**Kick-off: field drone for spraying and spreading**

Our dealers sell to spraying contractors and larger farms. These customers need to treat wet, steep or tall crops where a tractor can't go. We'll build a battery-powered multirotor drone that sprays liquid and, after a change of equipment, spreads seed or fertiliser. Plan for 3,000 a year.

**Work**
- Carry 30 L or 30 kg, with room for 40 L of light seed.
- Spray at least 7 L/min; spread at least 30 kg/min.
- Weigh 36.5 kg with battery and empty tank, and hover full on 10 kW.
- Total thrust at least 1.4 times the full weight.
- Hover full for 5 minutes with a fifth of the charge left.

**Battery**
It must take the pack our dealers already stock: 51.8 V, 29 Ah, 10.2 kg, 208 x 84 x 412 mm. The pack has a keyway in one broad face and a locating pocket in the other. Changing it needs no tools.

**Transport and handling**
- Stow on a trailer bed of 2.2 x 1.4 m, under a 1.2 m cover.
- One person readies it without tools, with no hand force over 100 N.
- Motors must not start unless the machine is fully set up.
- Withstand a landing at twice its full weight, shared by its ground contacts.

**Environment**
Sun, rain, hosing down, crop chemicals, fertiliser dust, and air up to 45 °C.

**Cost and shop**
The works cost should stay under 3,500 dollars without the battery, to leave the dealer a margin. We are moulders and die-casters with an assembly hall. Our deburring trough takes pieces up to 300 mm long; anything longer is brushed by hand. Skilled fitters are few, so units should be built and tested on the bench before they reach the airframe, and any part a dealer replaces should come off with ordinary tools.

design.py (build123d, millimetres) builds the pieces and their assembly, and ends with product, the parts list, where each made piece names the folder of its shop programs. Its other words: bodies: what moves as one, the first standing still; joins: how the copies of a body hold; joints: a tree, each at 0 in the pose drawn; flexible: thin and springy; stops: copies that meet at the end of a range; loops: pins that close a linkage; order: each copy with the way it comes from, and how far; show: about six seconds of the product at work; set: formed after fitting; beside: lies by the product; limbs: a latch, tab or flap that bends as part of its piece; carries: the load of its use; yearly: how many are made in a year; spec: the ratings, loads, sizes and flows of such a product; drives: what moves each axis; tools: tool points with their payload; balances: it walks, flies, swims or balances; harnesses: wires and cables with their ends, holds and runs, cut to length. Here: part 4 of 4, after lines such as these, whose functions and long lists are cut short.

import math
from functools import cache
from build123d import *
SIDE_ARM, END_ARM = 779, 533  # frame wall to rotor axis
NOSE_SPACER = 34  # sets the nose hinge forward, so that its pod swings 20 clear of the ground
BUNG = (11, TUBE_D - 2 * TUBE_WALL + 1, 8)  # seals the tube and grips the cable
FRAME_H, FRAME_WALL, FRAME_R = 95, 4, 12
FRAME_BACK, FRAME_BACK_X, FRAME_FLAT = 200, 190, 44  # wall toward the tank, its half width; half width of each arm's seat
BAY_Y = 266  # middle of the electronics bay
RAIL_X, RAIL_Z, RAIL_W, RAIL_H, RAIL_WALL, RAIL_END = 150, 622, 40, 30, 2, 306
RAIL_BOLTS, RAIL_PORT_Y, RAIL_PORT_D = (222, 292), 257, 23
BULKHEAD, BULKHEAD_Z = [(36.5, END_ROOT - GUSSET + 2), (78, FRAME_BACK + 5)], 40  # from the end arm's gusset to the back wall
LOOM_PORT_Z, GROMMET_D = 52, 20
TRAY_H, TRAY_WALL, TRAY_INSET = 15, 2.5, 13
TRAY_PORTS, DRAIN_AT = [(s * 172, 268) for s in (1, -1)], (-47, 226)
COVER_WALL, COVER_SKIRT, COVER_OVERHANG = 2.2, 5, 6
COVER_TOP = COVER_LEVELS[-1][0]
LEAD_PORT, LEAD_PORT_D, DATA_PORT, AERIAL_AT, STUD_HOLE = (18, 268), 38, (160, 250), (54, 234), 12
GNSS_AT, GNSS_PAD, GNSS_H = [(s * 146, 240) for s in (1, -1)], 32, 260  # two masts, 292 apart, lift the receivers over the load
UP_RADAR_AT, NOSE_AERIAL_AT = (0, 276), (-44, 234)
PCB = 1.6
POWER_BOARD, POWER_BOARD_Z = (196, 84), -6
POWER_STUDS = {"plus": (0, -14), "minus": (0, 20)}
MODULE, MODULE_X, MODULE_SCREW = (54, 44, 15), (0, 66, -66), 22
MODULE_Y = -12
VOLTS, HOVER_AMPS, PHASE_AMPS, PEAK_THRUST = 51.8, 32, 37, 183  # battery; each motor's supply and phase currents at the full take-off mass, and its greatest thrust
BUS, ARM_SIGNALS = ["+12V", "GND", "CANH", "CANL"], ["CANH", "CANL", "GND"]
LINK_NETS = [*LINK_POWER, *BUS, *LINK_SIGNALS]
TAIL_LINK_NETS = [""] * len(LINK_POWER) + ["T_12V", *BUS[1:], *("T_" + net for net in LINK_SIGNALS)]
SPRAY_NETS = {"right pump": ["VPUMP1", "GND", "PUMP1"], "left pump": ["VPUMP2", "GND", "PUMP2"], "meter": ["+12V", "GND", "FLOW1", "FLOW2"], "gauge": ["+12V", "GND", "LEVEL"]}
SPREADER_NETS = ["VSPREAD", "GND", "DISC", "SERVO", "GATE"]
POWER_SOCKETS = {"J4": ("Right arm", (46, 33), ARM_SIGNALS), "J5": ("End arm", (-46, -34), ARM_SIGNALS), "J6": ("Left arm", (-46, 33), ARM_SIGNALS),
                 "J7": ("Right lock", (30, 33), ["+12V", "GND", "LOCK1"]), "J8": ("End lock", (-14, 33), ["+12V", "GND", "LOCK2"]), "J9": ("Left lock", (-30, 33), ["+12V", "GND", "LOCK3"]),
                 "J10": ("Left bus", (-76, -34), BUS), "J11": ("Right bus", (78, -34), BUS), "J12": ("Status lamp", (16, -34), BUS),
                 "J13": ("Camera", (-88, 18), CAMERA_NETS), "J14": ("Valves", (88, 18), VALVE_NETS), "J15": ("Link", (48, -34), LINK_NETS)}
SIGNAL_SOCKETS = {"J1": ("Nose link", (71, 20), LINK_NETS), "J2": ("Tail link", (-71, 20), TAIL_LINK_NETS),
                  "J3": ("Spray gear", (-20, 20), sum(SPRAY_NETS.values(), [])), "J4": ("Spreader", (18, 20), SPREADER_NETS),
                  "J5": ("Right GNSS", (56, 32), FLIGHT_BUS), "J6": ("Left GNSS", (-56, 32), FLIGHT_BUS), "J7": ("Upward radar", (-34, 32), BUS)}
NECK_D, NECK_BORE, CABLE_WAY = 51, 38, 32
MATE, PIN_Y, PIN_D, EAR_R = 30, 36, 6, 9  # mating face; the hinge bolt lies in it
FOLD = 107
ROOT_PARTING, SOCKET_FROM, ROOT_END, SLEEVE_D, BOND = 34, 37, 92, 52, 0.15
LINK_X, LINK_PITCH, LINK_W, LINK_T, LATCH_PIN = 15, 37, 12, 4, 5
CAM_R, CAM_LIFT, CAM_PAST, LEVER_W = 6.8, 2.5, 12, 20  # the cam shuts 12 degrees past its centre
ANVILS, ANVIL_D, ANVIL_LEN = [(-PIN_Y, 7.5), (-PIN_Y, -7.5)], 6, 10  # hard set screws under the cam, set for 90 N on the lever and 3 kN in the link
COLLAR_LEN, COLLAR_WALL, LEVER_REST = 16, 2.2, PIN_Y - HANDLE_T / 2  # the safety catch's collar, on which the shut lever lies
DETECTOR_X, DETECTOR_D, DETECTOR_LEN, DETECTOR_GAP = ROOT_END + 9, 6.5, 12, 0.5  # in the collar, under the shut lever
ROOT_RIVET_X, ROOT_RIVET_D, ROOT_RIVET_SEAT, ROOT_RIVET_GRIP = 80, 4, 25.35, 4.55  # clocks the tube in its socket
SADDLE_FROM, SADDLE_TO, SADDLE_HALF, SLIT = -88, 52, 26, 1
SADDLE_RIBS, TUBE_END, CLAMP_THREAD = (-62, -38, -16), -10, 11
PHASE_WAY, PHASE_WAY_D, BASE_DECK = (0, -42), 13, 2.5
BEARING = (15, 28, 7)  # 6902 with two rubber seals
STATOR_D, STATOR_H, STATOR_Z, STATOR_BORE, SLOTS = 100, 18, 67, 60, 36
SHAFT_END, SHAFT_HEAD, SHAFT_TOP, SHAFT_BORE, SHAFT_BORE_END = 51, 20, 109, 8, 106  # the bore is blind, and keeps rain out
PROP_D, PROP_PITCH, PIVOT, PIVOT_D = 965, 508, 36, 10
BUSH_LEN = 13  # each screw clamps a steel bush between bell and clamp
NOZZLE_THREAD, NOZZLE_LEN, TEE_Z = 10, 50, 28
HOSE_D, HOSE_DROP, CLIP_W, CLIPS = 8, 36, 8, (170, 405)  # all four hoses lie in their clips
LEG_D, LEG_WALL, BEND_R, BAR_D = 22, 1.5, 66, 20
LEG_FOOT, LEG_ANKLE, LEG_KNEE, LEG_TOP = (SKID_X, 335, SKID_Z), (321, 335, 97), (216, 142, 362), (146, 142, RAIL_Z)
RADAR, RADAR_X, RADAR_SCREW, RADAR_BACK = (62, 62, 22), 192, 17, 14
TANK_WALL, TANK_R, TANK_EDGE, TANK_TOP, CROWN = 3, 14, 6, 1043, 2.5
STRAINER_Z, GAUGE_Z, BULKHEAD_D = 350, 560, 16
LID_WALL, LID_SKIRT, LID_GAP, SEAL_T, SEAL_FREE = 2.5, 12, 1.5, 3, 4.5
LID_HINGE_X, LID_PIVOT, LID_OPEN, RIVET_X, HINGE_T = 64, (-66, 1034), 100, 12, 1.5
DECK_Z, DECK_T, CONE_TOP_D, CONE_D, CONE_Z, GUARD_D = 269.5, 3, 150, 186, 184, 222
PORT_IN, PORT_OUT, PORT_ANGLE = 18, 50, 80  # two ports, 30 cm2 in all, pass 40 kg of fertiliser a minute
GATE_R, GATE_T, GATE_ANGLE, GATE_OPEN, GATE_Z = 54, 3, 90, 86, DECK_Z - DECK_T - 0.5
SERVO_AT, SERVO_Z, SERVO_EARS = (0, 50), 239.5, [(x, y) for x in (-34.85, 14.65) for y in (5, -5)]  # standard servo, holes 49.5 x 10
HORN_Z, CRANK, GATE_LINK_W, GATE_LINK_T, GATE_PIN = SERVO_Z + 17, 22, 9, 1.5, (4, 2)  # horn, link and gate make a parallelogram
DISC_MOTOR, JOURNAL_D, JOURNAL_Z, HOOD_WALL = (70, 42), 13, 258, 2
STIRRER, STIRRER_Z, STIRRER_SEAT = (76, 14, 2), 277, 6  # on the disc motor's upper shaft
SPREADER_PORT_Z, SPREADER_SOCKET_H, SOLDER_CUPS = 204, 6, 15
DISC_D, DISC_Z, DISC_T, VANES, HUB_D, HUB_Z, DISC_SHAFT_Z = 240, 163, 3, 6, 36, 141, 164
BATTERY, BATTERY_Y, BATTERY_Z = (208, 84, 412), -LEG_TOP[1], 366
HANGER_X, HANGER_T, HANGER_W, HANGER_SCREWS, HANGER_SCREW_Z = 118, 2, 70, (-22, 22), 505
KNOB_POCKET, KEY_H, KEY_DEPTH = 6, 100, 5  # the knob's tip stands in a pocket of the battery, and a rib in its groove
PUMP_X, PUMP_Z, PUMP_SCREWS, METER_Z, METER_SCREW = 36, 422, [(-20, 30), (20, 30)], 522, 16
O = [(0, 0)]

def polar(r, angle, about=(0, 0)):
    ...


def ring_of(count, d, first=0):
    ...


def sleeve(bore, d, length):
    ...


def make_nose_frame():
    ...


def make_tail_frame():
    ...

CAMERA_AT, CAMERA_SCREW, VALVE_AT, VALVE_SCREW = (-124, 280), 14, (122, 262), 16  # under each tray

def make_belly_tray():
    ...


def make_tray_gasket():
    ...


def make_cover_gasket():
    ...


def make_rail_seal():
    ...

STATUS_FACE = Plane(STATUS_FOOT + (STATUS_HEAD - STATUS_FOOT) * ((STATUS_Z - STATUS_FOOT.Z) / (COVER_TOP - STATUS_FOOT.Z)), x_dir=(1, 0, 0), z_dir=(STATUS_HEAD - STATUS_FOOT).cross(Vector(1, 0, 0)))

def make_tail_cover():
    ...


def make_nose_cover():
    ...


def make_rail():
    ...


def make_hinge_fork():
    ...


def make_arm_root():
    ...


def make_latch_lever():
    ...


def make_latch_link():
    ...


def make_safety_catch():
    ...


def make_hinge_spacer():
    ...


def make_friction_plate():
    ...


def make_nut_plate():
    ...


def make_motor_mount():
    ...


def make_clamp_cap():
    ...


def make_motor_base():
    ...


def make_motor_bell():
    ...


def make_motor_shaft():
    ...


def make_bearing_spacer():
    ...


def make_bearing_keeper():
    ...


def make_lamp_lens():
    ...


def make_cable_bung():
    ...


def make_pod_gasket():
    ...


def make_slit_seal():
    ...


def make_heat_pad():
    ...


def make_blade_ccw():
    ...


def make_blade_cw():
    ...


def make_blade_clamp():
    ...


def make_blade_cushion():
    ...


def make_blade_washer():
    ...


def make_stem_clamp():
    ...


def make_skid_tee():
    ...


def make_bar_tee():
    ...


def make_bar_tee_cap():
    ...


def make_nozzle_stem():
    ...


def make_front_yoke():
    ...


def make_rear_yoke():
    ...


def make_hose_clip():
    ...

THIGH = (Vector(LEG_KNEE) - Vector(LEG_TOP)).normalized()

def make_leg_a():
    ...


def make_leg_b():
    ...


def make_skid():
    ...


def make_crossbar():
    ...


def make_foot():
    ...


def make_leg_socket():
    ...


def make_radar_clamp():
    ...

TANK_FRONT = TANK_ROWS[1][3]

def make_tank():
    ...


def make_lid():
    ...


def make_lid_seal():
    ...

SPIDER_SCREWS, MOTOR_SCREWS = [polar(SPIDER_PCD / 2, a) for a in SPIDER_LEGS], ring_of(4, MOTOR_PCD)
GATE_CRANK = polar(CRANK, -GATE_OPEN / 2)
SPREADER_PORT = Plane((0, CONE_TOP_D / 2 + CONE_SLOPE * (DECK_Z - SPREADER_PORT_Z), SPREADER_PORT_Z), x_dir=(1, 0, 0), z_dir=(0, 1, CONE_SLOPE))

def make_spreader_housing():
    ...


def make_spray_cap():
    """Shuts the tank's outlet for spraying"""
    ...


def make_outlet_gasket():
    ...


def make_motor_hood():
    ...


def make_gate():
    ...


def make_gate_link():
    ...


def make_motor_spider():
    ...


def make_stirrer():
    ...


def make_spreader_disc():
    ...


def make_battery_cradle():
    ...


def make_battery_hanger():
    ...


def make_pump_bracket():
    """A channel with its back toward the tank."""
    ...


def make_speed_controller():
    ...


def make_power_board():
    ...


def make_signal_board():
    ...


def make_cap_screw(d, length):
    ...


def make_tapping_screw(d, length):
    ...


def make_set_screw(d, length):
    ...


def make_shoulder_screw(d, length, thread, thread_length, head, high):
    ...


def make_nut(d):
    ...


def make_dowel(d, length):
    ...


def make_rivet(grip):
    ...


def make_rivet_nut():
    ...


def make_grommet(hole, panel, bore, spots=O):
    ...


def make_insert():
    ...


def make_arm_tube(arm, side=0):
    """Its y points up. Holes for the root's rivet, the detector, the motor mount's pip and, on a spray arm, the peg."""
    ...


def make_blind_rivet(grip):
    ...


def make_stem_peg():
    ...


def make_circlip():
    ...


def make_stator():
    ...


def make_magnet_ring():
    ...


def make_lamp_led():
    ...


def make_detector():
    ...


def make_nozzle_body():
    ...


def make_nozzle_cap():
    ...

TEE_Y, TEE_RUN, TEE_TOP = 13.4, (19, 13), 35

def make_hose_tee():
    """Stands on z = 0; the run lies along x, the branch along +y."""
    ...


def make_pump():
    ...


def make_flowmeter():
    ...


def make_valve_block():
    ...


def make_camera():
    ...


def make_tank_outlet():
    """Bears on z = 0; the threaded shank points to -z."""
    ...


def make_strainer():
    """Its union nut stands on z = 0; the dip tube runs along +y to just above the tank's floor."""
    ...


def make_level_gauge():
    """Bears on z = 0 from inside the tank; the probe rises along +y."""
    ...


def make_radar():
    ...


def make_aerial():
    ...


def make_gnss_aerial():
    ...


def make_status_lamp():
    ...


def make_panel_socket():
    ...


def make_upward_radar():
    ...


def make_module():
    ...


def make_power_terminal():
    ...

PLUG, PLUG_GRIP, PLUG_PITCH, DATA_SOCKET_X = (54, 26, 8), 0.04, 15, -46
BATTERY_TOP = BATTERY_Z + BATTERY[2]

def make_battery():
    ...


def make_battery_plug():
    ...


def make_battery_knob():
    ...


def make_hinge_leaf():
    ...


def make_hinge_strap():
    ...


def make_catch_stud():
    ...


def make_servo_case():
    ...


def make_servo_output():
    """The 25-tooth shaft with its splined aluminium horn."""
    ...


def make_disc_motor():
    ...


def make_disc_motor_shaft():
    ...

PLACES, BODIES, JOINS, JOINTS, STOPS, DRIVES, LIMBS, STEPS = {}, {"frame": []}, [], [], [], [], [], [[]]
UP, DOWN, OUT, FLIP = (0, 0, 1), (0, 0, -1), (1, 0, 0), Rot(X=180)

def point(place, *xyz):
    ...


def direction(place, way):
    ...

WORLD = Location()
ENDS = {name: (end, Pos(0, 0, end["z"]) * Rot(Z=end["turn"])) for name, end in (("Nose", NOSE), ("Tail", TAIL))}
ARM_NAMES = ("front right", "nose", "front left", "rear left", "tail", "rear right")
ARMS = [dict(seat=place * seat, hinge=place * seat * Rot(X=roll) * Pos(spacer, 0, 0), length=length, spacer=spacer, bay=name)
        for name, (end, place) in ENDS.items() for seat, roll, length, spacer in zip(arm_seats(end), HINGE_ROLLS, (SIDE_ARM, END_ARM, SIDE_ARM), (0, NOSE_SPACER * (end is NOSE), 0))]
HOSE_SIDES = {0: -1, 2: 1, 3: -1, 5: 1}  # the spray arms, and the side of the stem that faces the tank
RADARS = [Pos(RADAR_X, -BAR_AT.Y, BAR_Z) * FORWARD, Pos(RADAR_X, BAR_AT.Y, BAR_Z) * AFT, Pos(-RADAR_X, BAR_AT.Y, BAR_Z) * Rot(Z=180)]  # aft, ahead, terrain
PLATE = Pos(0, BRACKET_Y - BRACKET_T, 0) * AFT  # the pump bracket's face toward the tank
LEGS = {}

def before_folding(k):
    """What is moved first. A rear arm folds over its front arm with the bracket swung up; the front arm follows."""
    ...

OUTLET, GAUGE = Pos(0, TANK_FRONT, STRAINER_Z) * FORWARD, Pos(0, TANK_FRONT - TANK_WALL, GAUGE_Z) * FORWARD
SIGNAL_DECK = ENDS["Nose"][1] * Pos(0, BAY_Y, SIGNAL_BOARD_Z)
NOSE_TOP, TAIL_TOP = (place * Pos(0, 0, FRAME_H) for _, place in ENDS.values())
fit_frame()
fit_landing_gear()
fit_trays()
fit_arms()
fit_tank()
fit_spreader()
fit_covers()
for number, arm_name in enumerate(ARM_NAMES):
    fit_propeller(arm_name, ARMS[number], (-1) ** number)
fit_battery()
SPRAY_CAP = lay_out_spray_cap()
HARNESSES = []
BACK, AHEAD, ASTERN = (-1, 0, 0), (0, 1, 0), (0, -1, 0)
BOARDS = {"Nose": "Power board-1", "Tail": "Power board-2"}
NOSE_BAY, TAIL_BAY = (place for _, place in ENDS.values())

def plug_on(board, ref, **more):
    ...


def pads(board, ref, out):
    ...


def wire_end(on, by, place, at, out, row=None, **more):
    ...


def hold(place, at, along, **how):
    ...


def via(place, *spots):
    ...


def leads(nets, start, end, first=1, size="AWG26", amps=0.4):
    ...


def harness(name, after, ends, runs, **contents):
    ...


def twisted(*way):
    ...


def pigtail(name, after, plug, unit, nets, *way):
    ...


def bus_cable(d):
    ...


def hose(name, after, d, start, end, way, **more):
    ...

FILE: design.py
def wire_arm(k, name, arm):
    board, seat, pod, side, lock = BOARDS[arm["bay"]], arm["seat"], arm["pod"], 1 - k % 3, f"J{k % 3 + 7}"
    under = direction(pod, DOWN)
    harness(name + " arm", f"@{name} pod",
            {"power": plug_on(board, f"J{k % 3 + 1}"), "can": plug_on(board, f"J{k % 3 + 4}"), "feed": pads(arm["esc"], "J1", under), "signal": pads(arm["esc"], "J3", under)},
            [["power", 80 if side else 90, "bay"], twisted("can", 105, "bay"),
             {"via": ["bay", arm["length"] + (135 if side else 70), *via(seat, (0, 0, 0), (ROOT_END, 0, 0)), "pod"], "cover": "braid"}, ["pod", 60, "feed"], twisted("pod", 72, "signal")],
            holds={"bay": hold(seat, (-100 if side else -30, 0, 0), OUT), "pod": hold(pod, (TUBE_END - BUNG[2] / 2, 0, 0), OUT, by=arm["bung"])},
            wires=[["VBAT", "power.2", "feed.1", "AWG10 silicone red", HOVER_AMPS], ["GND", "power.1", "feed.2", "AWG10 silicone black", HOVER_AMPS],
                   *leads(ARM_SIGNALS, "can", "signal", amps=0.1)])
    ends = {str(n): point(pod, *polar(2.7, 120 * n - 150, PHASE_WAY), STATOR_Z - 4) for n in (1, 2, 3)}
    harness(name + " phases", arm["esc"], {"a": pads(arm["esc"], "J2", direction(pod, UP)), "b": wire_end(arm["stator"], "lead", pod, (*PHASE_WAY, STATOR_Z - 4), DOWN, pins=ends)},
            [["a", 95, *via(pod, (-26, -4, 42), (-8, -20, 42)), "b"]], wires=[[net, f"a.{n}", f"b.{n}", "AWG12 silicone black", PHASE_AMPS] for n, net in enumerate("UVW", 1)])
    pigtail(name + " lamp", f"@{name} lamp", pads(arm["esc"], "J4", under), wire_end(arm["led"], "lead", pod, (SADDLE_TO - 2, 11, 0), BACK), BUS[:2], 42)
    pigtail(name + " lock", arm["detector"], plug_on(board, lock, fitted_in_place=True),
            wire_end(arm["detector"], "lead", arm["hinge"], (DETECTOR_X, DETECTOR_GAP + DETECTOR_LEN - LEVER_REST, 0), AHEAD),
            POWER_SOCKETS[lock][2], (376 if side else 210) + arm["spacer"], *via(seat, (-2, 0, -5.4)), *via(arm["hinge"], (MATE, 0, 0)))


def plumb_arm(k, name, arm):
    side, bay, last = 1 - k % 3, ENDS[arm["bay"]][1], arm["nozzle caps"][-1]
    valves = bay * Pos(*VALVE_AT, -TRAY_H)
    holds = {key: hold(seat, (0, 0, -HOSE_DROP), OUT, by=clip) for key, seat, clip in zip(("inner", "outer"), arm["clip seats"], arm["clips"])}
    first = [250] if side > 0 else [500, *via(bay, (0, 252, -30), (-150, 250, -30))]
    hose(name + " hose", last, HOSE_D, (f"Valve block-{k // 3 + 1}", valves, (36 * side, 0, -11), (side, 0, 0)), (arm["tee name"], arm["tee"], (0, TEE_TOP, 7.5), AHEAD),
         [*first, "inner", 240, "outer", 260], holds=holds)
    for n, (body, place, s) in enumerate(zip(arm["nozzle names"], arm["nozzles"], (1, -1)), 1):
        hose(f"{name} nozzle hose {n}", last, 6, (arm["tee name"], arm["tee"], (s * TEE_RUN[0], TEE_RUN[1], 7.5), (s, 0, 0)), (body, place, (0, 0, 19), UP), [130 if k < 3 else 170])


def through_rail(side, lane=0):
    """In at one port, along the rail's floor inboard of the bolts, and out at the other; lanes count outward."""
    half = [(RAIL_X - 8 + lane, 80, 7), (RAIL_X - 8 + lane, 205, 10), (RAIL_X - RAIL_W / 2, RAIL_PORT_Y + lane, RAIL_H / 2)]
    return [[side * x, t * y, RAIL_Z + z] for t in (-1, 1) for x, y, z in half[::t]]

def wire_bays():
    for n, (name, (_, bay)) in enumerate(ENDS.items(), 1):
        for unit, spot, ref in (("Camera", CAMERA_AT, "J13"), ("Valve block", VALVE_AT, "J14")):
            pigtail(f"{name} {unit.lower()}", BOARDS[name], plug_on(BOARDS[name], ref), wire_end(f"{unit}-{n}", "lead", bay, (*spot, 5 - TRAY_H), UP), POWER_SOCKETS[ref][2], 60)
    for n, (place, s, t) in enumerate(zip(RADARS, (1, 1, -1), (-1, 1, 1)), 1):
        bay = "Nose" if t > 0 else "Tail"
        thigh = (-s * THIGH.X, 0, -THIGH.Z)
        spots = [Vector(LEG_TOP) + THIGH * down + (0, LEG_D / 2 + 2.3, 0) for down in (200, 150)]
        harness(f"radar {n}", f"@{bay} tray", {"a": plug_on(BOARDS[bay], "J11" if s * t > 0 else "J10", fitted_in_place=True),
                                               "b": wire_end(f"Radar-{n}", "lead", place, (0, RADAR[1] / 2 + 5, -RADAR_BACK - RADAR[2] / 2), AHEAD)},
                [["b", 175 if s > 0 else 250, "low", 50, "high", 300 if t > 0 else 330, *via(ENDS[bay][1], (*TRAY_PORTS[s * t < 0], -TRAY_H - 20), (*TRAY_PORTS[s * t < 0], -TRAY_H)), "a"]],
                holds={key: hold(WORLD, (s * p.X, t * p.Y, p.Z), thigh, tie=LEGS[s, t]) for key, p in zip(("low", "high"), spots)}, cables=bus_cable(4))
    for n, (net, (x, y), s) in enumerate(zip(("VBAT", "GND"), POWER_STUDS.values(), (1, -1)), 1):
        stud = (x, BAY_Y + y, POWER_BOARD_Z + PCB + 8)
        harness("power link " + net, "@Tail tray", {"a": wire_end(f"Power terminal-{n + 2}", "ring M8", TAIL_BAY, stud, BACK, UP), "b": wire_end(f"Power terminal-{n}", "ring M8", NOSE_BAY, stud, OUT, UP)},
                [["a", 802 - 20 * s, *through_rail(1, -5 * s), "b"]], wires=leads([net], "a", "b", size="AWG4", amps=3 * HOVER_AMPS))
        port = (LEAD_PORT[0] + s * PLUG_PITCH / 2, LEAD_PORT[1])
        harness("battery " + net, "@Tail tray", {"a": wire_end("Battery plug-1", "solder", WORLD, (-s * PLUG_PITCH / 2, BATTERY_Y, BATTERY_TOP + PLUG[2]), UP, after="Battery plug-1"),
                                                 "b": wire_end(f"Power terminal-{n + 2}", "ring M8", TAIL_BAY * Pos(0, 0, 2), stud, (*polar(1, -20), 0), UP)},
                [["a", 385, *via(TAIL_TOP, (port[0], 205, 140), (*port, COVER_TOP)), "b"]], wires=leads([net], "a", "b", size="50 mm2", amps=6 * HOVER_AMPS))
    signals = leads(LINK_NETS, "a", "b", amps=0.1)[6:]
    tail_wires = [[net if net == there else f"{net}>{there}", *rest] for (net, *rest), there in zip(leads(LINK_NETS, "a", "b", amps=0.7)[:6] + signals, TAIL_LINK_NETS) if there]
    harness("tail link", "@Tail tray", {"a": plug_on(BOARDS["Tail"], "J15", fitted_in_place=True), "b": plug_on("Signal board-1", "J2")},
            [{"via": ["a", 730, *via(TAIL_BAY, (66, 240, BULKHEAD_Z - 12)), *through_rail(-1), "b"], "cover": "braid"}], wires=tail_wires)
    harness("nose link", "@Tail tray", {"a": plug_on(BOARDS["Nose"], "J15"), "b": plug_on("Signal board-1", "J1")}, [["a", 140, "b"]],
            wires=leads(LINK_NETS, "a", "b", size="AWG22", amps=1.5)[:6] + signals)
    for unit, spot, z, ref, length in (("GNSS aerial-1", GNSS_AT[0], GNSS_PAD, "J5", 150), ("GNSS aerial-2", GNSS_AT[1], GNSS_PAD, "J6", 150), ("Upward radar-1", UP_RADAR_AT, COVER_TOP, "J7", 90)):
        pigtail(SIGNAL_SOCKETS[ref][0], "@avionics", plug_on("Signal board-1", ref), wire_end(unit, "lead", NOSE_TOP, (*spot, z - 11), DOWN), SIGNAL_SOCKETS[ref][2], length)
    pigtail("status lamp", "@avionics", plug_on(BOARDS["Tail"], "J12"), wire_end("Status lamp-1", "lead", TAIL_TOP * STATUS_FACE.location, (0, 0, -11), DOWN), BUS, 210)
    aft = [*via(NOSE_TOP, (-122, 232, 12), (-92, 222, 0)), *through_rail(-1, 6)[::-1]]
    for n, (name, top, spot, y, way) in enumerate((("nose", NOSE_TOP, NOSE_AERIAL_AT, 8, [165]), ("tail", TAIL_TOP, AERIAL_AT, -8, [940, *aft])), 1):
        harness(name + " aerial", "@avionics", {"a": wire_end("Video link-1", "SMA", SIGNAL_DECK, (MODULE_X[2] - MODULE[0] / 2, MODULE_Y + y, PCB + 8), BACK),
                                                "b": wire_end(f"Radio aerial-{n}", "lead", top, (*spot, COVER_TOP - 11), DOWN)},
                [["a", *way, "b"]], cables=[{"kind": "RG178 coax", "d": 1.8, "from": "a", "to": "b"}])
    harness("battery data", "@avionics", {"a": plug_on(BOARDS["Tail"], "J11", fitted_in_place=True), "b": wire_end("Battery-1", "M8 4", WORLD, (DATA_SOCKET_X, BATTERY_Y, BATTERY_TOP), UP, OUT, after="Battery-1")},
            [["b", 445, *via(TAIL_TOP, (105, 195, 133), (*DATA_PORT, 30), (100, 246, 10)), "a"]], cables=bus_cable(7))


def branches(units):
    wires = []
    for unit, nets in units.items():
        wires += leads(nets, "plug", unit, len(wires) + 1, "AWG24", 1)
    return wires


def wire_spray_gear():
    pumps = {name: wire_end(f"Pump-{n}", "M8 3", PLATE, (s * PUMP_X, PUMP_Z + 76, 40), AHEAD, OUT, keyed="printed sleeve") for n, name, s in ((1, "right pump", 1), (2, "left pump", -1))}
    harness("spray gear", "@spreader",
            {"plug": plug_on("Signal board-1", "J3", fitted_in_place=True), "meter": wire_end("Flowmeter-1", "M8 4", PLATE, (-40, METER_Z + 14, 14), AHEAD, OUT), **pumps,
             "gauge": wire_end("Level gauge-1", "M8 3", GAUGE, (0, 0, 14), UP, OUT, keyed="printed sleeve")},
            [{"via": ["plug", 190, *via(NOSE_BAY, (-2.5, FRAME_BACK, LOOM_PORT_Z)), "top"], "cover": "braid"}, ["top", 50, "meter"], ["top", 65, "gauge"], ["top", 115, "right pump"], ["top", 78, "left pump"]],
            holds={"top": hold(WORLD, (-22, 152, 595), DOWN)}, wires=branches(SPRAY_NETS))
    socket = SPREADER_PORT.location
    harness("spreader", "@spreader", {"a": plug_on("Signal board-1", "J4", fitted_in_place=True), "b": wire_end("Spreader socket-1", "M12 5", socket, (0, 0, SPREADER_SOCKET_H), UP, OUT)},
            [{"via": ["a", 390, *via(NOSE_BAY, (3.5, FRAME_BACK, LOOM_PORT_Z)), *via(WORLD, (24, 140, 580)), "outlet"], "cover": "sleeve"}, {"via": ["outlet", 175, "b"], "cover": "sleeve"}],
            holds={"outlet": hold(WORLD, (0, TANK_FRONT + 22, STRAINER_Z), DOWN, tie="Tank outlet-1")}, wires=leads(SPREADER_NETS, "a", "b", size="AWG22", amps=2.5))
    for name, nets, side, length, unit in (("disc motor", ["VSPREAD", "GND", "DISC"], -1, 43, wire_end("Disc motor-1", "lead", WORLD, (0, DISC_MOTOR[0] / 2, CONE_Z + 10), AHEAD)),
                                           ("gate servo", ["SERVO", "GND", "GATE"], 1, 40, wire_end("Servo case-1", "lead", Pos(*SERVO_AT, SERVO_Z), (6, 0, -26.7), DOWN))):
        cups = wire_end("Spreader socket-1", "solder", Pos(0, 0, 1.5 * side) * socket, (0, 0, -SOLDER_CUPS), DOWN, OUT, pitch=2)
        harness(name, "@disc drive", {"a": cups, "b": unit}, [["a", length, "b"]], wires=leads(nets, "a", "b", size="AWG22", amps=2))
    bridge = hold(WORLD, (-HANGER_X - HANGER_T - HOSE_D / 2 - 0.3, BATTERY_Y, 590), ASTERN, tie="Battery hanger-1")
    meter = PLATE * Pos(0, METER_Z, 0)
    for n, (s, (name, (_, bay))) in enumerate(zip((1, -1), ENDS.items()), 1):
        pump = PLATE * Pos(s * PUMP_X, PUMP_Z, 0)
        hose(name + " suction hose", "@spreader", 10, ("Tank outlet-1", OUTLET, (-s * PUMP_X, 0, 25), UP), (f"Pump-{n}", pump, (0, -32, 28), ASTERN), [68])
        hose(name + " pressure hose", "@spreader", HOSE_D, (f"Pump-{n}", pump, (0, 0, -14), DOWN), ("Flowmeter-1", meter, (s * PUMP_X, 0, -14), DOWN), [165])
        hose(name + " feed hose", "@spreader", HOSE_D, ("Flowmeter-1", meter, (60 * s, 0, 14), (s, 0, 0)), (f"Valve block-{n}", bay * Pos(*VALVE_AT, -TRAY_H), (0, -26, -11), ASTERN),
             [104] if s > 0 else [380, [-136, 80, 545], [-132, -60, 580], "bridge", 95], holds={} if s > 0 else {"bridge": bridge})


for number, arm_name in enumerate(ARM_NAMES):
    wire_arm(number, arm_name, ARMS[number])
    if number in HOSE_SIDES:
        plumb_arm(number, arm_name, ARMS[number])
wire_bays()
wire_spray_gear()


def copies(name, piece):
    return [place * piece for place in PLACES[name]]


if __name__ == "__main__":
    assembly = Compound(children=[
        *copies("Nose frame", make_nose_frame()),  # Nose frame
        *copies("Tail frame", make_tail_frame()),  # Tail frame
        *copies("Belly tray", make_belly_tray()),  # Belly tray
        *copies("Nose cover", make_nose_cover()),  # Nose cover
        *copies("Tail cover", make_tail_cover()),  # Tail cover
        *copies("Tray gasket", make_tray_gasket()),  # Tray gasket
        *copies("Cover gasket", make_cover_gasket()),  # Cover gasket
        *copies("Rail seal", make_rail_seal()),  # Rail seal
        *copies("Rail", make_rail()),  # Rail
        *copies("Hinge fork", make_hinge_fork()),  # Hinge fork
        *copies("Arm root", make_arm_root()),  # Arm root
        *copies("Latch lever", make_latch_lever()),  # Latch lever
        *copies("Latch link", make_latch_link()),  # Latch link
        *copies("Safety catch", make_safety_catch()),  # Safety catch
        *copies("Hinge spacer", make_hinge_spacer()),  # Hinge spacer
        *copies("Friction plate", make_friction_plate()),  # Friction plate
        *copies("Nut plate", make_nut_plate()),  # Nut plate
        *copies("Motor mount", make_motor_mount()),  # Motor mount
        *copies("Clamp cap", make_clamp_cap()),  # Clamp cap
        *copies("Motor base", make_motor_base()),  # Motor base
        *copies("Motor bell", make_motor_bell()),  # Motor bell
        *copies("Motor shaft", make_motor_shaft()),  # Motor shaft
        *copies("Bearing spacer", make_bearing_spacer()),  # Bearing spacer
        *copies("Bearing keeper", make_bearing_keeper()),  # Bearing keeper
        *copies("Nose lamp lens", make_lamp_lens()),  # Nose lamp lens
        *copies("Tail lamp lens", make_lamp_lens()),  # Tail lamp lens
        *copies("Cable bung", make_cable_bung()),  # Cable bung
        *copies("Pod gasket", make_pod_gasket()),  # Pod gasket
        *copies("Slit seal", make_slit_seal()),  # Slit seal
        *copies("Heat pad", make_heat_pad()),  # Heat pad
        *copies("Blade CCW", make_blade_ccw()),  # Blade CCW
        *copies("Blade CW", make_blade_cw()),  # Blade CW
        *copies("Blade clamp", make_blade_clamp()),  # Blade clamp
        *copies("Blade cushion", make_blade_cushion()),  # Blade cushion
        *copies("Blade washer", make_blade_washer()),  # Blade washer
        *copies("Stem clamp", make_stem_clamp()),  # Stem clamp
        *copies("Nozzle stem", make_nozzle_stem()),  # Nozzle stem
        *copies("Front yoke", make_front_yoke()),  # Front yoke
        *copies("Rear yoke", make_rear_yoke()),  # Rear yoke
        *copies("Hose clip", make_hose_clip()),  # Hose clip
        *copies("Leg A", make_leg_a()),  # Leg A
        *copies("Leg B", make_leg_b()),  # Leg B
        *copies("Skid", make_skid()),  # Skid
        *copies("Crossbar", make_crossbar()),  # Crossbar
        *copies("Skid tee", make_skid_tee()),  # Skid tee
        *copies("Bar tee", make_bar_tee()),  # Bar tee
        *copies("Bar tee cap", make_bar_tee_cap()),  # Bar tee cap
        *copies("Foot", make_foot()),  # Foot
        *copies("Leg socket", make_leg_socket()),  # Leg socket
        *copies("Radar clamp", make_radar_clamp()),  # Radar clamp
        *copies("Tank", make_tank()),  # Tank
        *copies("Lid", make_lid()),  # Lid
        *copies("Lid seal", make_lid_seal()),  # Lid seal
        *copies("Spreader housing", make_spreader_housing()),  # Spreader housing
        *copies("Spray cap", make_spray_cap()),  # Spray cap
        *copies("Outlet gasket", make_outlet_gasket()),  # Outlet gasket
        *copies("Gate", make_gate()),  # Gate
        *copies("Gate link", make_gate_link()),  # Gate link
        *copies("Stirrer", make_stirrer()),  # Stirrer
        *copies("Motor hood", make_motor_hood()),  # Motor hood
        *copies("Motor spider", make_motor_spider()),  # Motor spider
        *copies("Spreader disc", make_spreader_disc()),  # Spreader disc
        *copies("Battery cradle", make_battery_cradle()),  # Battery cradle
        *copies("Battery hanger", make_battery_hanger()),  # Battery hanger
        *copies("Pump bracket", make_pump_bracket()),  # Pump bracket
        *copies("Speed controller", make_speed_controller()),  # Speed controller
        *copies("Power board", make_power_board()),  # Power board
        *copies("Signal board", make_signal_board()),  # Signal board
        *copies("Screw M3x6", make_cap_screw(3, 6)),  # Screw M3x6
        *copies("Screw M3x8", make_cap_screw(3, 8)),  # Screw M3x8
        *copies("Screw M4x8", make_cap_screw(4, 8)),  # Screw M4x8
        *copies("Screw M4x12", make_cap_screw(4, 12)),  # Screw M4x12
        *copies("Screw M4x16", make_cap_screw(4, 16)),  # Screw M4x16
        *copies("Screw M4x35", make_cap_screw(4, 35)),  # Screw M4x35
        *copies("Screw M4x40", make_cap_screw(4, 40)),  # Screw M4x40
        *copies("Screw M5x16", make_cap_screw(5, 16)),  # Screw M5x16
        *copies("Screw M5x25", make_cap_screw(5, 25)),  # Screw M5x25
        *copies("Screw M5x45", make_cap_screw(5, 45)),  # Screw M5x45
        *copies("Screw M5x50", make_cap_screw(5, 50)),  # Screw M5x50
        *copies("Screw M6x25", make_cap_screw(6, 25)),  # Screw M6x25
        *copies("Tapping screw 2.9x8", make_tapping_screw(2.9, 8)),  # Tapping screw 2.9x8
        *copies("Tapping screw 2.9x9.5", make_tapping_screw(2.9, 9.5)),  # Tapping screw 2.9x9.5
        *copies("Tapping screw 3.5x9.5", make_tapping_screw(3.5, 9.5)),  # Tapping screw 3.5x9.5
        *copies("Tapping screw 4.2x13", make_tapping_screw(4.2, 13)),  # Tapping screw 4.2x13
        *copies("Tapping screw 4.2x16", make_tapping_screw(4.2, 16)),  # Tapping screw 4.2x16
        *copies("Locknut M4", make_nut(4)),  # Locknut M4
        *copies("Locknut M5", make_nut(5)),  # Locknut M5
        *copies("Locknut M8", make_nut(8)),  # Locknut M8
        *copies("Nozzle nut", make_nut(10)),  # Nozzle nut
        *copies("Aerial nut", make_nut(12)),  # Aerial nut
        *copies("Gauge nut", make_nut(16)),  # Gauge nut
        *copies("Set screw M6x10", make_set_screw(ANVIL_D, ANVIL_LEN)),  # Set screw M6x10
        *copies("Washer M5", sleeve(5.3, 10, 1)),  # Washer M5
        *copies("Rivet 3x4", make_rivet(HINGE_T + LID_WALL)),  # Rivet 3x4
        *copies("Rivet 3x4.5", make_rivet(HINGE_T + TANK_WALL)),  # Rivet 3x4.5
        *copies("Knob insert", make_insert()),  # Knob insert
        *copies("Bearing outer ring", sleeve(19.6, BEARING[1], BEARING[2])),  # Bearing outer ring
        *copies("Bearing inner ring", sleeve(BEARING[0], 19.2, BEARING[2])),  # Bearing inner ring
        *copies("Side arm tube", make_arm_tube(SIDE_ARM, -1)),  # Side arm tube
        *copies("Mirrored side arm tube", make_arm_tube(SIDE_ARM, 1)),  # Mirrored side arm tube
        *copies("End arm tube", make_arm_tube(END_ARM)),  # End arm tube
        *copies("Nose arm tube", make_arm_tube(END_ARM - NOSE_SPACER)),  # Nose arm tube
        *copies("Hinge bolt", make_shoulder_screw(PIN_D, 35, 5, 9.5, 10, 4.5)),  # Hinge bolt
        *copies("Link screw", make_shoulder_screw(*GATE_PIN, 3, 4, 7, 3)),  # Link screw
        *copies("Blade bush", sleeve(6.2, PIVOT_D, BUSH_LEN)),  # Blade bush
        *copies("Latch pin", make_dowel(LATCH_PIN, LEVER_W)),  # Latch pin
        *copies("Rivet nut", make_rivet_nut()),  # Rivet nut
        *copies("Blind rivet", make_blind_rivet(ROOT_RIVET_GRIP)),  # Blind rivet
        *copies("Circlip", make_circlip()),  # Circlip
        *copies("Loom grommet", make_grommet(GROMMET_D, FRAME_WALL, 12)),  # Loom grommet
        *copies("Arm grommet", make_grommet(CABLE_WAY, FRAME_WALL, 14)),  # Arm grommet
        *copies("Phase grommet", make_grommet(PHASE_WAY_D, BASE_DECK, 10)),  # Phase grommet
        *copies("Rail grommet", make_grommet(RAIL_PORT_D, RAIL_WALL, 21)),  # Rail grommet
        *copies("Tray grommet", make_grommet(GROMMET_D, TRAY_WALL, 4.2)),  # Tray grommet
        *copies("Blind grommet", make_grommet(GROMMET_D, TRAY_WALL, 0)),  # Blind grommet
        *copies("Lead grommet", make_grommet(LEAD_PORT_D, COVER_WALL, 11.8, ring_of(2, PLUG_PITCH))),  # Lead grommet
        *copies("Data grommet", make_grommet(STUD_HOLE, COVER_WALL, 7.2)),  # Data grommet
        *copies("Stator", make_stator()),  # Stator
        *copies("Magnet ring", make_magnet_ring()),  # Magnet ring
        *copies("Lamp LED", make_lamp_led()),  # Lamp LED
        *copies("Arm detector", make_detector()),  # Arm detector
        *copies("Nozzle body", make_nozzle_body()),  # Nozzle body
        *copies("Nozzle cap", make_nozzle_cap()),  # Nozzle cap
        *copies("Hose tee", make_hose_tee()),  # Hose tee
        *copies("Pump", make_pump()),  # Pump
        *copies("Flowmeter", make_flowmeter()),  # Flowmeter
        *copies("Valve block", make_valve_block()),  # Valve block
        *copies("Camera", make_camera()),  # Camera
        *copies("Tank outlet", make_tank_outlet()),  # Tank outlet
        *copies("Strainer", make_strainer()),  # Strainer
        *copies("Level gauge", make_level_gauge()),  # Level gauge
        *copies("Radar", make_radar()),  # Radar
        *copies("Radio aerial", make_aerial()),  # Radio aerial
        *copies("GNSS aerial", make_gnss_aerial()),  # GNSS aerial
        *copies("Upward radar", make_upward_radar()),  # Upward radar
        *copies("Status lamp", make_status_lamp()),  # Status lamp
        *copies("Spreader socket", make_panel_socket()),  # Spreader socket
        *copies("Flight controller", make_module()),  # Flight controller
        *copies("Spray controller", make_module()),  # Spray controller
        *copies("Video link", make_module()),  # Video link
        *copies("Power terminal", make_power_terminal()),  # Power terminal
        *copies("Battery", make_battery()),  # Battery
        *copies("Battery plug", make_battery_plug()),  # Battery plug
        *copies("Battery knob", make_battery_knob()),  # Battery knob
        *copies("Hinge leaf", make_hinge_leaf()),  # Hinge leaf
        *copies("Hinge strap", make_hinge_strap()),  # Hinge strap
        *copies("Catch stud", make_catch_stud()),  # Catch stud
        *copies("Breather valve", make_grommet(STUD_HOLE, LID_WALL, 5)),  # Breather valve
        *copies("Drain valve", make_grommet(STUD_HOLE, TRAY_WALL, 4)),  # Drain valve
        *copies("Servo case", make_servo_case()),  # Servo case
        *copies("Servo output", make_servo_output()),  # Servo output
        *copies("Disc motor", make_disc_motor()),  # Disc motor
        *copies("Disc motor shaft", make_disc_motor_shaft()),  # Disc motor shaft
        *copies("Stem peg", make_stem_peg()),  # Stem peg
    ])


def male(d, pitch, z0, z1):
    return [{"male": True, "d": d, "pitch": pitch, "from": [0, 0, z0], "to": [0, 0, z1]}]


def female(spots, d, pitch, z0, z1):
    return [{"male": False, "d": d, "pitch": pitch, "from": [*spot, z0], "to": [*spot, z1]} for spot in spots]


def rotors(turns):
    return {name + " rotor": 360 * turns for name in ARM_NAMES}


def readied(part, arms=range(6), turns=0):
    """Those parts of these arms, moved to where they stand for folding."""
    return {joint: angle + 360 * turns for k in arms for joint, angle in before_folding(k).items() if part in joint}


def folded(*arms):
    return {ARM_NAMES[k] + " fold": FOLD for k in arms}


product = {
    "name": "Six-rotor agricultural spraying and spreading drone",
    "yearly": 3000,
    "pieces": {
        "Nose frame": {"folder": "nose_frame", "material": "PA6-GF30", "finish": "#2e3035 plastic"},
        "Tail frame": {"folder": "tail_frame", "material": "PA6-GF30", "finish": "#2e3035 plastic"},
        "Belly tray": {"folder": "belly_tray", "material": "PA6-GF30", "finish": "#1d1e21 plastic"},
        "Nose cover": {"folder": "nose_cover", "material": "ASA", "finish": "#1f5f92 plastic"},
        "Tail cover": {"folder": "tail_cover", "material": "ASA", "finish": "#1f5f92 plastic"},
        "Tray gasket": {"folder": "tray_gasket", "material": "foam", "finish": "black rubber"},
        "Cover gasket": {"folder": "cover_gasket", "material": "foam", "finish": "black rubber"},
        "Rail seal": {"folder": "rail_seal", "material": "foam", "finish": "black rubber"},
        "Rail": {"folder": "rail", "material": "aluminium 6061-T6", "finish": "#1b1c1f paint"},
        "Hinge fork": {"folder": "hinge_fork", "material": "aluminium A380", "finish": "#1b1c1f paint"},
        "Arm root": {"folder": "arm_root", "material": "aluminium A380", "finish": "#1b1c1f paint"},
        "Latch lever": {"folder": "latch_lever", "material": "alloy steel 42CrMo4", "finish": "blackened steel"},
        "Latch link": {"folder": "latch_link", "material": "structural steel S355", "finish": "zinc steel"},
        "Safety catch": {"folder": "safety_catch", "material": "PA6", "finish": "#1d1e21 plastic"},
        "Hinge spacer": {"folder": "hinge_spacer", "material": "aluminium 6061-T6", "finish": "#1b1c1f paint"},
        "Friction plate": {"folder": "friction_plate", "material": "acetal (POM)", "finish": "grey plastic"},
        "Nut plate": {"folder": "nut_plate", "material": "structural steel S355", "finish": "zinc steel"},
        "Motor mount": {"folder": "motor_mount", "material": "aluminium A380", "finish": "#1b1c1f paint"},
        "Clamp cap": {"folder": "clamp_cap", "material": "aluminium A380", "finish": "#1b1c1f paint"},
        "Motor base": {"folder": "motor_base", "material": "aluminium A380", "finish": "#1b1c1f paint"},
        "Motor bell": {"folder": "motor_bell", "material": "aluminium A380", "finish": "#1b1c1f paint"},
        "Motor shaft": {"folder": "motor_shaft", "material": "alloy steel 42CrMo4", "finish": "steel"},
        "Bearing spacer": {"folder": "bearing_spacer", "material": "aluminium 6061-T6", "finish": "aluminium"},
        "Bearing keeper": {"folder": "bearing_keeper", "material": "aluminium 5052-H32", "finish": "aluminium"},
        "Nose lamp lens": {"folder": "lamp_lens", "material": "PC", "finish": "#f0a070 plastic"},
        "Tail lamp lens": {"folder": "lamp_lens", "material": "PC", "finish": "#3fe060 plastic"},
        "Cable bung": {"folder": "cable_bung", "material": "rubber EPDM", "finish": "black rubber"},
        "Pod gasket": {"folder": "pod_gasket", "material": "rubber EPDM", "finish": "black rubber"},
        "Slit seal": {"folder": "slit_seal", "material": "foam", "finish": "black rubber"},
        "Heat pad": {"folder": "heat_pad", "material": "silicone", "finish": "grey rubber"},  # ceramic-filled
        "Blade CCW": {"folder": "blade_ccw", "material": "PA6-GF30", "finish": "#35322f plastic"},
        "Blade CW": {"folder": "blade_cw", "material": "PA6-GF30", "finish": "#35322f plastic"},
        "Blade clamp": {"folder": "blade_clamp", "material": "aluminium 6061-T6", "finish": "#1b1c1f paint"},
        "Blade cushion": {"folder": "blade_cushion", "material": "rubber EPDM", "finish": "black rubber"},
        "Blade washer": {"folder": "blade_washer", "material": "acetal (POM)", "finish": "grey plastic"},
        "Stem clamp": {"folder": "stem_clamp", "material": "PA6-GF30", "finish": "#1d1e21 plastic"},
        "Nozzle stem": {"folder": "nozzle_stem", "material": "aluminium 6061-T6", "finish": "#1b1c1f paint"},
        "Front yoke": {"folder": "front_yoke", "material": "PA6-GF30", "finish": "#1d1e21 plastic"},
        "Rear yoke": {"folder": "rear_yoke", "material": "PA6-GF30", "finish": "#1d1e21 plastic"},
        "Hose clip": {"folder": "hose_clip", "material": "rubber EPDM", "finish": "black rubber"},
        "Leg A": {"folder": "leg_a", "material": "aluminium 6061-T6", "finish": "#1b1c1f paint"},
        "Leg B": {"folder": "leg_b", "material": "aluminium 6061-T6", "finish": "#1b1c1f paint"},
        "Skid": {"folder": "skid", "material": "aluminium 6061-T6", "finish": "#1b1c1f paint"},
        "Crossbar": {"folder": "crossbar", "material": "aluminium 6061-T6", "finish": "#1b1c1f paint"},
        "Skid tee": {"folder": "skid_tee", "material": "PA6-GF30", "finish": "#1d1e21 plastic"},
        "Bar tee": {"folder": "bar_tee", "material": "PA6-GF30", "finish": "#1d1e21 plastic"},
        "Bar tee cap": {"folder": "bar_tee_cap", "material": "PA6-GF30", "finish": "#1d1e21 plastic"},
        "Foot": {"folder": "foot", "material": "foam", "finish": "#3a3735 rubber"},
        "Leg socket": {"folder": "leg_socket", "material": "aluminium A380", "finish": "#1b1c1f paint"},
        "Radar clamp": {"folder": "radar_clamp", "material": "PA6-GF30", "finish": "#1d1e21 plastic"},
        "Tank": {"folder": "tank", "material": "HDPE", "finish": "#eeeeea plastic"},
        "Lid": {"folder": "lid", "material": "ASA", "finish": "#1d1e21 plastic"},
        "Lid seal": {"folder": "lid_seal", "material": "foam", "finish": "black rubber"},  # closed-cell EPDM sponge, 20 kPa at a third, so that 40 N shuts the lid
        "Spreader housing": {"folder": "spreader_housing", "material": "PA6-GF30", "finish": "#1d1e21 plastic"},
        "Spray cap": {"folder": "spray_cap", "material": "PA6-GF30", "finish": "#1d1e21 plastic"},
        "Outlet gasket": {"folder": "outlet_gasket", "material": "foam", "finish": "black rubber"},  # closed-cell FKM sponge
        "Gate": {"folder": "gate", "material": "acetal (POM)", "finish": "#1d1e21 plastic"},
        "Gate link": {"folder": "gate_link", "material": "stainless steel 304", "finish": "stainless steel"},
        "Stirrer": {"folder": "stirrer", "material": "stainless steel 304", "finish": "stainless steel"},
        "Motor hood": {"folder": "motor_hood", "material": "PA6-GF30", "finish": "#1d1e21 plastic"},
        "Motor spider": {"folder": "motor_spider", "material": "stainless steel 304", "finish": "stainless steel"},
        "Spreader disc": {"folder": "spreader_disc", "material": "PA6-GF30", "finish": "#1d1e21 plastic"},
        "Battery cradle": {"folder": "battery_cradle", "material": "PA6-GF30", "finish": "#22303a plastic"},
        "Battery hanger": {"folder": "battery_hanger", "material": "aluminium 5052-H32", "finish": "#1b1c1f paint"},
        "Pump bracket": {"folder": "pump_bracket", "material": "aluminium 5052-H32", "finish": "#1b1c1f paint"},
        "Speed controller": {"folder": "speed_controller", "material": "FR4", "finish": "green plastic"},
        "Power board": {"folder": "power_board", "material": "FR4", "finish": "black plastic"},
        "Signal board": {"folder": "signal_board", "material": "FR4", "finish": "black plastic"},
        "Screw M3x6": {"bought": "ISO4762 M3x6"},
        "Screw M3x8": {"bought": "ISO4762 M3x8"},
        "Screw M4x8": {"bought": "ISO4762 M4x8"},
        "Screw M4x12": {"bought": "ISO4762 M4x12"},
        "Screw M4x16": {"bought": "ISO4762 M4x16"},
        "Screw M4x35": {"bought": "ISO4762 M4x35"},
        "Screw M4x40": {"bought": "ISO4762 M4x40"},
        "Screw M5x16": {"bought": "ISO4762 M5x16"},
        "Screw M5x25": {"bought": "ISO4762 M5x25"},
        "Screw M5x45": {"bought": "ISO4762 M5x45"},
        "Screw M5x50": {"bought": "ISO4762 M5x50"},
        "Screw M6x25": {"bought": "ISO4762 M6x25", "finish": "zinc steel"},
        "Tapping screw 2.9x8": {"bought": "TAPPING 2.9x8"},
        "Tapping screw 2.9x9.5": {"bought": "TAPPING 2.9x9.5"},
        "Tapping screw 3.5x9.5": {"bought": "TAPPING 3.5x9.5"},
        "Tapping screw 4.2x13": {"bought": "TAPPING 4.2x13"},
        "Tapping screw 4.2x16": {"bought": "TAPPING 4.2x16"},
        "Locknut M4": {"bought": "ISO10511 M4"},
        "Locknut M5": {"bought": "ISO7040 M5"},
        "Locknut M8": {"bought": "ISO7040 M8"},
        "Nozzle nut": {"bought": "ISO4035 M10x1"},
        "Aerial nut": {"bought": "ISO4035 M12x1"},
        "Gauge nut": {"bought": "ISO4035 M16x1.5"},
        "Set screw M6x10": {"bought": "ISO4026 M6x10"},
        "Washer M5": {"bought": "ISO7089 M5"},
        "Rivet 3x4": {"bought": "RIVET 3x4"},
        "Rivet 3x4.5": {"bought": "RIVET 3x4.5"},
        "Knob insert": {"bought": "INSERT M8x8"},
        "Bearing outer ring": {"bought": "BEARING 6902"},
        "Bearing inner ring": {"bought": "BEARING 6902"},
        "Side arm tube": {"bought": "carbon-fibre tube 45 x 1.5, 732 long, drilled right-hand", "material": "carbon fibre", "finish": "#232227 plastic", "grams": 232},
        "Mirrored side arm tube": {"bought": "carbon-fibre tube 45 x 1.5, 732 long, drilled left-hand", "material": "carbon fibre", "finish": "#232227 plastic", "grams": 232},
        "End arm tube": {"bought": "carbon-fibre tube 45 x 1.5, 486 long, drilled", "material": "carbon fibre", "finish": "#232227 plastic", "grams": 154},
        "Nose arm tube": {"bought": "carbon-fibre tube 45 x 1.5, 452 long, drilled", "material": "carbon fibre", "finish": "#232227 plastic", "grams": 143},
        "Hinge bolt": {"bought": "shoulder screw 6 x 35, M5, ISO 7379, 12.9, zinc flake", "material": "alloy steel 12.9", "finish": "zinc steel", "grams": 12, "threads": male(5, 0.8, -35, -44.5)},
        "Link screw": {"bought": "shoulder screw 4 x 2, M3, hardened stainless", "material": "stainless steel 420", "finish": "stainless steel", "grams": 1.2, "threads": male(3, 0.5, -2, -6)},
        "Blade bush": {"bought": "round spacer M6 x 13, bore 6.2, outside 10, stainless", "material": "stainless steel 304", "finish": "stainless steel", "grams": 4.9},
        "Latch pin": {"bought": "hardened dowel pin 5 m6 x 20, steel, ISO 8734", "material": "hardened steel, 60 HRC", "finish": "ground steel", "grams": 3.1},
        "Rivet nut": {"bought": "closed-end rivet nut M5 with a seal under its head, stainless", "material": "stainless steel 304", "finish": "stainless steel", "grams": 3, "threads": female(O, 5, 0.8, -6.5, -15)},
        "Blind rivet": {"bought": "closed-end blind rivet 4 x 10, stainless, ISO 16585", "material": "stainless steel 304", "finish": "stainless steel", "grams": 1.4, "set": True},
        "Circlip": {"bought": "shaft circlip DIN 471 15 x 1, groove 14.3 x 1.1", "material": "spring steel", "finish": "blackened steel", "grams": 0.7, "flexible": True},
        "Loom grommet": {"bought": "rubber grommet 20 x 12, 4 mm panel", "material": "rubber", "finish": "black rubber", "grams": 3, "flexible": True},
        "Arm grommet": {"bought": "split rubber grommet 32 x 14, 4 mm panel", "material": "rubber", "finish": "black rubber", "grams": 7, "flexible": True},
        "Phase grommet": {"bought": "rubber grommet 13 x 10, 2.5 mm panel", "material": "rubber", "finish": "black rubber", "grams": 0.8, "flexible": True},  # filled round the three leads with silicone sealant
        "Rail grommet": {"bought": "rubber grommet 23 x 21, 2 mm panel", "material": "rubber", "finish": "black rubber", "grams": 2, "flexible": True},
        "Tray grommet": {"bought": "rubber grommet 20 x 4, 2.5 mm panel", "material": "rubber", "finish": "black rubber", "grams": 3, "flexible": True},
        "Blind grommet": {"bought": "rubber grommet, blind, for a 20 mm hole, 2.5 mm panel", "material": "rubber", "finish": "black rubber", "grams": 3, "flexible": True},
        "Lead grommet": {"bought": "two-hole rubber grommet 38 x 2 x 12", "material": "rubber", "finish": "black rubber", "grams": 7, "flexible": True},
        "Data grommet": {"bought": "rubber grommet 12 x 7, 2 mm panel", "material": "rubber", "finish": "black rubber", "grams": 1, "flexible": True},
        "Stator": {"bought": "frameless outrunner motor 100 x 18, 77 rpm/V, 52 V 3600 W", "material": "electrical steel and copper", "finish": "copper", "grams": 340},
        "Magnet ring": {"bought": "frameless outrunner motor 100 x 18, 77 rpm/V, 52 V 3600 W", "material": "steel and NdFeB", "finish": "steel", "grams": 140},
        "Lamp LED": {"bought": "LED lamp module 30 mm, 12 V 2 W", "material": "aluminium", "finish": "white plastic", "grams": 5},
        "Arm detector": {"bought": "inductive proximity sensor 6.5 x 12, 1.5 mm range, 12 V, NPN, IP67", "material": "stainless steel 304", "finish": "stainless steel", "grams": 3},
        "Nozzle body": {"bought": "spray nozzle body with diaphragm check valve, 6 mm push-in", "material": "PP", "finish": "#1d1e21 plastic", "grams": 24, "threads": male(10, 1, 0, 19) + male(16, 1.5, -NOZZLE_LEN + 2, -NOZZLE_LEN - 10)},
        "Nozzle cap": {"bought": "nozzle cap with stainless flat-fan tip 110-03", "material": "acetal (POM)", "finish": "#10a878 plastic", "grams": 7, "threads": female(O, 16, 1.5, 0, -10)},
        "Hose tee": {"bought": "push-in reducing tee 6-8-6 with fixing eye", "material": "acetal (POM)", "finish": "#1d1e21 plastic", "grams": 10},
        "Pump": {"bought": "brushless plunger pump 60 V 50 W, 4 L/min, 6 bar, FKM seals", "material": "PP", "finish": "#1d1e21 plastic", "grams": 480, "threads": female(PUMP_SCREWS, 4, 0.7, 0, 7)},
        "Flowmeter": {"bought": "two-channel electromagnetic flowmeter 0.25-20 L/min, 12 V", "material": "PP", "finish": "#1d1e21 plastic", "grams": 110, "threads": female(ring_of(2, 2 * METER_SCREW), 4, 0.7, 0, 9)},
        "Valve block": {"bought": "twin solenoid valve, normally closed, 12 V 2 x 4 W, 8 mm push-in", "material": "PP", "finish": "#1d1e21 plastic", "grams": 120, "threads": female(ring_of(2, 2 * VALVE_SCREW), 3, 0.5, 0, -7)},
        "Camera": {"bought": "FPV camera 720p with four lamps, 12 V 5 W", "material": "ABS", "finish": "#1d1e21 plastic", "grams": 30, "threads": female(ring_of(2, 2 * CAMERA_SCREW), 3, 0.5, 0, -7)},
        "Tank outlet": {"bought": "twin tank outlet M16 with FKM face seal, 10 mm push-in", "material": "PP", "finish": "#1d1e21 plastic", "grams": 30, "threads": male(16, 1.5, 0, -14)},

        "Strainer": {"bought": "suction strainer with dip tube and M16 union nut, 0.15 mm stainless mesh", "material": "PP", "finish": "grey plastic", "grams": 16, "threads": female(O, 16, 1.5, 0, 13)},
        "Level gauge": {"bought": "capacitive level probe 500 mm, M16 with FKM face seal, 12 V", "material": "PP", "finish": "grey plastic", "grams": 70, "threads": male(16, 1.5, 0, 14)},
        "Radar": {"bought": "24 GHz radar, 12 V 4 W, CAN", "material": "ASA", "finish": "#55575c plastic", "grams": 90, "threads": female(ring_of(2, 2 * RADAR_SCREW, 90), 4, 0.7, -SLIT, -11)},
        "Radio aerial": {"bought": "2.4 GHz whip aerial with coax lead and SMA plug", "material": "ASA", "finish": "#1d1e21 plastic", "grams": 35, "threads": male(12, 1, 0, -11)},
        "GNSS aerial": {"bought": "RTK GNSS receiver with compass on a 260 mm mast, 12 V 1.8 W, CAN", "material": "ASA", "finish": "#1d1e21 plastic", "grams": 60, "threads": male(12, 1, 0, -11)},
        "Upward radar": {"bought": "upward radar 24 GHz, 12 V 2 W, CAN", "material": "ASA", "finish": "#1d1e21 plastic", "grams": 35, "threads": male(12, 1, 0, -11)},
        "Status lamp": {"bought": "LED status lamp M12, 12 V 1 W, CAN, IP67", "material": "PC", "finish": "#20d090 plastic", "grams": 6, "threads": male(12, 1, 0, -11)},
        "Spreader socket": {"bought": "M12 panel plug, 5 pins, 60 V 4 A, IP67", "material": "brass", "finish": "nickel", "grams": 12, "threads": male(12, 1, 0, -11)},
        "Flight controller": {"bought": "flight controller module with IMU and barometer, 12 V 4 W, IP67", "material": "aluminium", "finish": "dark grey paint", "grams": 65, "threads": female(ring_of(2, 2 * MODULE_SCREW), 3, 0.5, 0, 8)},
        "Spray controller": {"bought": "spray and spreader control module with a 60 V to 6 V servo supply, 12 V 1 W, IP67", "material": "aluminium", "finish": "dark grey paint", "grams": 65, "threads": female(ring_of(2, 2 * MODULE_SCREW), 3, 0.5, 0, 8)},
        "Video link": {"bought": "control and video radio module with two SMA sockets, 12 V 5 W, IP67", "material": "aluminium", "finish": "dark grey paint", "grams": 65, "threads": female(ring_of(2, 2 * MODULE_SCREW), 3, 0.5, 0, 8)},
        "Power terminal": {"bought": "PCB power terminal with M8 stud, 250 A", "material": "brass", "finish": "tin", "grams": 28, "threads": male(8, 1.25, 8, 24)},
        "Battery": {"bought": "lithium battery 14S 51.8 V 29 Ah with protection board, fuse, thermistor and power switch", "material": "PC-ABS", "finish": "#26272b plastic", "grams": 10200},
        "Battery plug": {"bought": "battery plug 60 V 250 A, anti-spark, keyed", "material": "PA6", "finish": "#1d1e21 plastic", "grams": 70},
        "Battery knob": {"bought": "star knob 32, M8 x 20 with nylon tip", "material": "PA6", "finish": "#e06a18 plastic", "grams": 20, "threads": male(8, 1.25, -KNOB_POCKET, 14)},
        "Hinge leaf": {"bought": "stop hinge 40, stainless, stops at 100 degrees", "material": "stainless steel 304", "finish": "stainless steel", "grams": 20},
        "Hinge strap": {"bought": "stop hinge 40, stainless, stops at 100 degrees", "material": "stainless steel 304", "finish": "stainless steel", "grams": 20},
        "Catch stud": {"bought": "catch stud 7 mm, M5 x 14, stainless", "material": "stainless steel 304", "finish": "stainless steel", "grams": 3, "threads": male(5, 0.8, 0, -14)},
        "Breather valve": {"bought": "snap-in breather valve for a 12 mm hole, lets air in and no liquid out", "material": "rubber FKM", "finish": "black rubber", "grams": 1.5, "flexible": True},
        "Drain valve": {"bought": "snap-in drain valve for a 12 mm hole, lets water out and none in", "material": "rubber EPDM", "finish": "black rubber", "grams": 1.5, "flexible": True},
        "Servo case": {"bought": "waterproof servo 40 x 20 mm with 25-tooth horn, 6 V, 2 N m, IP67", "material": "PA6-GF30", "finish": "#1d1e21 plastic", "grams": 58.8},
        "Servo output": {"bought": "waterproof servo 40 x 20 mm with 25-tooth horn, 6 V, 2 N m, IP67", "material": "aluminium", "finish": "aluminium", "grams": 4, "threads": female([(CRANK, 0)], 3, 0.5, HORN_Z - SERVO_Z, HORN_Z - SERVO_Z - 4)},
        "Disc motor": {"bought": "sealed brushless motor 70 x 42 with driver and through shaft, 60 V 100 W, 1000 rpm", "material": "steel", "finish": "dark grey paint", "grams": 380, "threads": female(MOTOR_SCREWS, 4, 0.7, 0, 8)},
        "Disc motor shaft": {"bought": "sealed brushless motor 70 x 42 with driver and through shaft, 60 V 100 W, 1000 rpm", "material": "stainless steel 304", "finish": "stainless steel", "grams": 44,
                             "threads": female(O, 4, 0.7, DISC_SHAFT_Z - CONE_Z, -8) + male(4, 0.7, STIRRER_Z - CONE_Z + 1.8, STIRRER_Z - CONE_Z + 9)},
        "Stem peg": {"bought": "locating stud 5 x 3, flat head 8 x 2, stainless", "material": "stainless steel 304", "finish": "stainless steel", "grams": 1.3},
    },
    "bodies": BODIES,
    "joins": JOINS,
    "joints": JOINTS,
    "stops": STOPS,
    "drives": DRIVES,
    "limbs": LIMBS,
    "loops": [{"between": ["gate link", "gate"], "at": [*GATE_CRANK, HORN_Z + 1], "axis": [0, 0, 1]}],
    "beside": SPRAY_CAP,
    "harnesses": HARNESSES,
    "order": STEPS[0],
    "tools": [{"on": "Tank-1", "at": [0, 20, RAIL_Z], "payload_kg": 30}],
    "carries": [{"on": ["Tank-1"], "newtons": 300}],
    "balances": True,
    "show": [{"move": {**rotors(1), "disc": 360}, "seconds": 1},
             {"move": {**rotors(5), "disc": 1440, "gate servo": GATE_OPEN}, "seconds": 2.5, "steady": True},
             {"move": {**readied("rotor", (1, 3, 4, 5), 6), **readied("pawl"), "disc": 1800, "gate servo": 0}, "seconds": 1},
             {"move": {**readied("lever"), **readied("stem")}, "seconds": 0.5},
             {"move": {**readied("link"), **readied("blade")}, "seconds": 0.5},
             {"move": folded(1, 3, 4, 5), "seconds": 1},
             {"move": readied("rotor", (0, 2), 6), "seconds": 0.3},
             {"move": folded(0, 2), "seconds": 1}],
    "spec": {"grams": 36500, "volts": VOLTS, "watts": 10000,
             "loads": [{"on": arm["shaft"], "newtons": PEAK_THRUST, "way": direction(arm["pod"], UP), "at": point(arm["pod"], 0, 0, SHAFT_TOP)} for arm in (ARMS[0], ARMS[4])],
             "flows": [{"of": "water", "bar": 0.1, "in": [0, 45, TANK_TOP - 10], "out": point(OUTLET, PUMP_X, 0, 23), "bore": 3},
                       {"of": "granules", "in": [0, 45, TANK_TOP - 10], "out": [PORT_OUT - 5, 0, GATE_Z - 15], "open": {"gate servo": GATE_OPEN}, "bore": 25}]},
}
